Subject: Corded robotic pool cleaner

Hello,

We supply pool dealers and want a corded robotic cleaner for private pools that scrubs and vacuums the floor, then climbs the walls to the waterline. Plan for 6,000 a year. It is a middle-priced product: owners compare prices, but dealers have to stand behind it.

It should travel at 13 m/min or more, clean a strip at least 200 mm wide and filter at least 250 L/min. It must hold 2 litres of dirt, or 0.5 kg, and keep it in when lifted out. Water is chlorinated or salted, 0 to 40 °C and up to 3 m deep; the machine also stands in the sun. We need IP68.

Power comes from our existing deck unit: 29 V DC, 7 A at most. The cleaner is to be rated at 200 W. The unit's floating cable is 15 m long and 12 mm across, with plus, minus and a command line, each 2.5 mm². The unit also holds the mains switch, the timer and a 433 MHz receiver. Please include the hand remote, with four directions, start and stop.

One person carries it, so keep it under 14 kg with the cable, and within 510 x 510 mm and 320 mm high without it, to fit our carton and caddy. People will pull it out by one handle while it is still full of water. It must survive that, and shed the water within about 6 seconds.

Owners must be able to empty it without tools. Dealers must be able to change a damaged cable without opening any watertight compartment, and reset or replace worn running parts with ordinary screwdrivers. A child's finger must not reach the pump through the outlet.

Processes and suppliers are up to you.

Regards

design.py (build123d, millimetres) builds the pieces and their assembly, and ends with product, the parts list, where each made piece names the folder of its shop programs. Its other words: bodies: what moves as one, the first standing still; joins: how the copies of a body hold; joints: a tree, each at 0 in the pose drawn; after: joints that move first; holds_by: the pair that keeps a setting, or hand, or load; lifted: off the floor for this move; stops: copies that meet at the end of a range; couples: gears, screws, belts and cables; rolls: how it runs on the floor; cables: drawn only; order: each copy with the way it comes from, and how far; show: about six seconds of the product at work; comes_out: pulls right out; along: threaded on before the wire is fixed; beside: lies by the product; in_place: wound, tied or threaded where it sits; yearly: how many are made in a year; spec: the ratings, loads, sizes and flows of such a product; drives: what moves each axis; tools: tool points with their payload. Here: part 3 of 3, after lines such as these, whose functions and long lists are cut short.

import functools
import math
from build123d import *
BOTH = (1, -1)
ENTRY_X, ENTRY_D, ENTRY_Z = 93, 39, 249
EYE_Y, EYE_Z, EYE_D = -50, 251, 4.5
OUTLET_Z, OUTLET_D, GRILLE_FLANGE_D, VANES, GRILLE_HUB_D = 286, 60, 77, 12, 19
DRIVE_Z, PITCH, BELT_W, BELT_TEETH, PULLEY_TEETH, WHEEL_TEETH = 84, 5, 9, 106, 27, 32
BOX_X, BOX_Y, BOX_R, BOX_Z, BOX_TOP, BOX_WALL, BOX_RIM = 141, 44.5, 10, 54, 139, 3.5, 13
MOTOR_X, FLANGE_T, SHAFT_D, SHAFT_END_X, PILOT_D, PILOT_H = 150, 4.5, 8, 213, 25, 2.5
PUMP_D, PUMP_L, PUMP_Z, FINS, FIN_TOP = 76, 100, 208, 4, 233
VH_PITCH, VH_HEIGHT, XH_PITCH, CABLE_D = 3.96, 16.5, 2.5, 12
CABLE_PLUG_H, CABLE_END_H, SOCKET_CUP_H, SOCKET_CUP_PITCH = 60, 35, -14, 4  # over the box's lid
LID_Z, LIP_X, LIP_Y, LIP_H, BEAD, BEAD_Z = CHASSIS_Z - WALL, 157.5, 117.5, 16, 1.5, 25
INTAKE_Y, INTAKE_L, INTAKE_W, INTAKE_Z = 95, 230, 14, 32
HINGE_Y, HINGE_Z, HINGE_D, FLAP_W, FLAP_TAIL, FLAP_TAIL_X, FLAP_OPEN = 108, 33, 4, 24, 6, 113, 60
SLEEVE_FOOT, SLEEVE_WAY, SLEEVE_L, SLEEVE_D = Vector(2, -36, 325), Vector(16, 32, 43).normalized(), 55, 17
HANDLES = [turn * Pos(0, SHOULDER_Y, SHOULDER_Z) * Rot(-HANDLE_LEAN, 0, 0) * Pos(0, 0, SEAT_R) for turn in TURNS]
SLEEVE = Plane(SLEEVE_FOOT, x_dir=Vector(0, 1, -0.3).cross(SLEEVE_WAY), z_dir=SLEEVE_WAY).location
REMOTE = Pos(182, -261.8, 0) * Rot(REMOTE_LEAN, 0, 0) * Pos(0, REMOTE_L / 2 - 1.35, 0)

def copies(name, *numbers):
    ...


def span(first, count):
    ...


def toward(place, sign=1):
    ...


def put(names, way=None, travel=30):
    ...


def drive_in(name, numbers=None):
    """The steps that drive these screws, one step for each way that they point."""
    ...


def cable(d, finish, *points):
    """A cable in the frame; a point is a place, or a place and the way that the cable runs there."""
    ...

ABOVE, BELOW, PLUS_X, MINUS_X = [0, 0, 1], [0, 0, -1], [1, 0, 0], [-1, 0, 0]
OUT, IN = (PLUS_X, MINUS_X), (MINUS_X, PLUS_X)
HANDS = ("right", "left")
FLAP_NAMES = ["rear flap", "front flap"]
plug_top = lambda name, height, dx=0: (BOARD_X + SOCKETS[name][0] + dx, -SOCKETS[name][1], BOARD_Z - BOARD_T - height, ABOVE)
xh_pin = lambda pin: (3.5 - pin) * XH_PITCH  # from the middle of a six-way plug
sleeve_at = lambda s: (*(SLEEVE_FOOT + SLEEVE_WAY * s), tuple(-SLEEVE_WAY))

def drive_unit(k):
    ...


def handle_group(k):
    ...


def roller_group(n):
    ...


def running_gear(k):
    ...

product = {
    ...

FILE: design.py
    # Supply: 29 V, 7 A from the power box on the pool's deck (left out, with its switch, timer and radio receiver); it gives 14 A for 5 s, then shuts off.
    # The floating cable, 15 m of 2.5 mm2, ends in a sealed plug on the motor box; from its socket three leads run to J1.
    # Rails on the control board: 29 V for the pump behind F1, 6.3 A; 29 V for the drives and the converter behind F2, 3.15 A. The power box's 14 A blow either.
    # 5 V, 40 mA from U4 for the gate driver and U5; 3.3 V, 30 mA from U5 for the controller, the accelerometer, the thermistor and the encoders.
    # Pump motor, 24 V 5 A by pulses, held to 5.5 A: MOSFET Q1 with freewheel diode and shunt, J2, red and black leads.
    # Right and left drive motors, 24 V 1.25 A by pulses, held to 1.5 A, with their Hall encoders: bridges U2 and U3, J3 and J4; red and black leads and a grey four-core each.
    # Their leads run pin to pin: 1 black and 2 red for the motor; 3 ground, 4 3.3 V, 5 A and 6 B in the four-core, drawn to the middle of its pins. J4 lies turned about against J3.
    # At their ratings the motors take 180 W, and with board and cable 195 W or 6.7 A. The controller holds the three together to 7.5 A, the sum of their ratings,
    # by slowing the pump, and slows them all when its thermistor reads 70 C.
    "cables": [
        cable(CABLE_D, "#2f86c0 plastic", (150, 95, 465), (80, 54, 425), (42, 26, 395), sleeve_at(SLEEVE_L), sleeve_at(0), (7, -62, 301), (40, -80, 286), (76, -56, 284), (91, -16, 275), (ENTRY_X, 0, ENTRY_Z + 4, BELOW),
              (ENTRY_X, 0, BOX_TOP + BOX_WALL + CABLE_END_H, BELOW)),
        cable(2.2, "stainless steel", (*(SLEEVE * Pos(SLEEVE_D / 2 + 1.5, -3, SLEEVE_L / 2 - 4)).position,), (12, -47, 312), (9, -56, 275), (5.5, -56, EYE_Z)),
        *[cable(2.2, colour, (ENTRY_X + SOCKET_CUP_PITCH * k, 0, BOX_TOP + BOX_WALL + SOCKET_CUP_H, BELOW), (ENTRY_X + 2.5 * k - 12, 22 + 2.5 * k, 110),
                (50, 31 + 2.5 * k, 99, MINUS_X), (-48, 31 + 2.5 * k, 99, MINUS_X), plug_top("supply", VH_HEIGHT, -VH_PITCH * k))
          for k, colour in ((-1, "red plastic"), (0, "black plastic"), (1, "white plastic"))],
        *[cable(2.2, colour, (4 * s, -29, PUMP_Z - PUMP_L - 5, BELOW), (-12, -29, 92 - 2 * s, MINUS_X), (-50, -29, 96 - 2 * s, MINUS_X), plug_top("pump", VH_HEIGHT, -2 * s)) for s, colour in zip(BOTH, ("red plastic", "black plastic"))],
        *[cable(d, colour, (s * (MOTOR_X - 135.5), s * xh_pin(pin), DRIVE_Z - 8, [-s, 0, 0]), (s * 4.5, s * 13, DRIVE_Z - 8 + k, (0, s, 0)), (-18, s * 30, DRIVE_Z - 6 + k, MINUS_X),
                (-116, s * 30, 68 + s * k, MINUS_X), (-129 + s * k, s * 30, 82, ABOVE), (-112, s * 30, 98 - s * k, PLUS_X), plug_top(hand, 10, s * xh_pin(pin)))  # slack to lift the lid
          for hand, s in zip(HANDS, BOTH) for d, colour, pin, k in ((1.6, "black plastic", 1, 4), (1.6, "red plastic", 2, 2), (2.6, "grey plastic", 4.5, -1.5))],
    ],
    "order": [
        drive_unit(0), drive_unit(1),
        {"group": "board", "steps": [put("Control board-1"), put(["Supply plug-1", "Pump plug-1", *copies("Drive plug", 1, 2)], BELOW)]},
        {"group": "pump unit", "steps": [
            put("Box lid-1"), put("Shaft seal-5", ABOVE), put("Shaft seal-6", ABOVE), put(["Pump motor-1", "Pump shaft-1"], BELOW, 140),
            put(copies("Bonded seal", *span(9, 4)), ABOVE), put(copies("Motor screw", *span(9, 4)), ABOVE),
            put("Cable socket-1", ABOVE), put("Socket nut-1", BELOW), put("@board", BELOW, 50), *drive_in("Board screw")]},
        {"group": "motor unit", "steps": [
            put("Motor box-1"), put("Desiccant pack-1", ABOVE, 90), put("@right drive unit", PLUS_X, 150), put("@left drive unit", MINUS_X, 150), *drive_in("Flange screw"),
            put("Box gasket-1", ABOVE), put("@pump unit", ABOVE, 60), *drive_in("Box screw"),
            put("Impeller-1", ABOVE), put("Impeller washer-1", ABOVE), put("Impeller screw, thread lock-1", ABOVE),
            put("Motor screen-1", BELOW, 90), *drive_in("Screen screw")]},
        handle_group(0), handle_group(1),
        *[{"group": f"{HANDS[k]} cover", "steps": [put(f"Side cover-{k + 1}"), put(f"Side float-{k + 1}", IN[k])]} for k in (0, 1)],
        {"group": "top", "steps": [
            put("Top shell-1"), *[put(f"@handle {k + 1}", toward(HANDLES[k])) for k in (0, 1)],
            *[put(copies("Handle backing", 2 * k + 1, 2 * k + 2), toward(HANDLES[k], -1)) for k in (0, 1)], *drive_in("Handle screw"),
            *[put(f"@{HANDS[k]} cover", OUT[k]) for k in (0, 1)], *drive_in("Cover screw")]},
        *[roller_group(n) for n in span(1, 4)],
        {"group": "bag", "steps": [put("Filter bag-1"), put("Bag end panel-1", PLUS_X), put("Bag end panel-2", MINUS_X), put("Hem elastic-1", BELOW)]},
        {"group": "filter", "steps": [
            put("Bottom lid-1"), put(copies("Intake flap", 1, 2), ABOVE), put("Lid float-1", ABOVE), put("Lid float-2", ABOVE), put(copies("Keeper washer", *span(1, 6)), ABOVE), *drive_in("Keeper screw"),
            put(copies("Bag wire", 1, 2), ABOVE), put("@bag", ABOVE, 160)]},
        {"group": "remote", "steps": [
            put("Remote front-1"), put("Remote keypad-1", toward(REMOTE, -1)), put("Remote board-1", toward(REMOTE, -1)), put("Remote back-1", toward(REMOTE, -1)), *drive_in("Remote screw")]},
        put("Chassis-1"), put(copies("Drain flap", 1, 2), [0, -1, 0]), put(copies("Drain flap", 3, 4), [0, 1, 0]),
        *[step for k in (0, 1) for step in (put(copies("Guide stud", *span(6 * k + 1, 6)), OUT[k]), put(copies("Stud washer", *span(6 * k + 1, 6)), IN[k]))], *drive_in("Stud screw"),
        put("Centre support-1", [0, 1, 0], 50), put("Centre support-2", [0, -1, 0], 50), *drive_in("Support screw"),
        # The cable's plug is passed through the shell's entry before it is coupled; the mount screws follow the shell, whose duct has centred the pump
        put("@motor unit", ABOVE, 110), put("Cable plug-1", ABOVE), put("@top", ABOVE, 140), *drive_in("Shell screw"), *drive_in("Mount screw"),
        put("Cable grommet-1", ABOVE), put("Outlet grille-1", ABOVE), *drive_in("Grille screw"),
        put(copies("Axle", 1, 2), PLUS_X, 240), *running_gear(0), *running_gear(1),
        # Belts and tracks are now set through the open bottom: each stud is pushed along its slot, and its screw drawn tight
        put("@filter", BELOW, 170), *[put(copies(piece, *span(1, 4)), BELOW, 12) for piece in ("Tab O-ring", "Lock tab", "Tab washer")], *drive_in("Tab screw"),
        # Sleeve and clip go on to the cable before its plug
        {"put": ["Tether ring-1"], "in_place": "opened"}, {"put": ["Cable sleeve-1"], "in_place": "threaded"}, put("Hose clip-1", toward(SLEEVE), 40),
        put("@remote", [0, -1, 0], 60),
    ],
    "beside": ["Remote back-1", "Remote front-1", "Remote board-1", "Remote keypad-1", *copies("Remote screw", 1, 2)],
    "show": [
        {"move": {"impeller": 1080, "rear flap": FLAP_OPEN, "front flap": FLAP_OPEN}, "seconds": 1},
        {"move": {"impeller": 3240, "right drive": -720, "left drive": -720}, "seconds": 2, "steady": True},
        {"move": {"impeller": 5400, "right drive": 0, "left drive": 0}, "seconds": 2, "steady": True},
        {"move": {"impeller": 6120, "rear flap": 0, "front flap": 0}, "seconds": 1},
    ],
    "spec": {
        "grams": 12500,  # with its 15 m of floating cable, which is no piece here
        "volts": 29, "watts": 200, "ip": 68, "depth_m": 3, "use": "outdoor, wet", "celsius": [0, 40],
        "loads": [{"on": "Grip tube-1", "newtons": 260, "way": ABOVE}],  # lifted out by one handle, still full of water
        "flows": [{"of": "water", "bar": 0.15, "in": [0, -INTAKE_Y, LID_Z + 2], "out": [18, 5, OUTLET_Z - 2], "open": dict.fromkeys(FLAP_NAMES, FLAP_OPEN), "shut": dict.fromkeys(FLAP_NAMES, 0)}],
    },
}
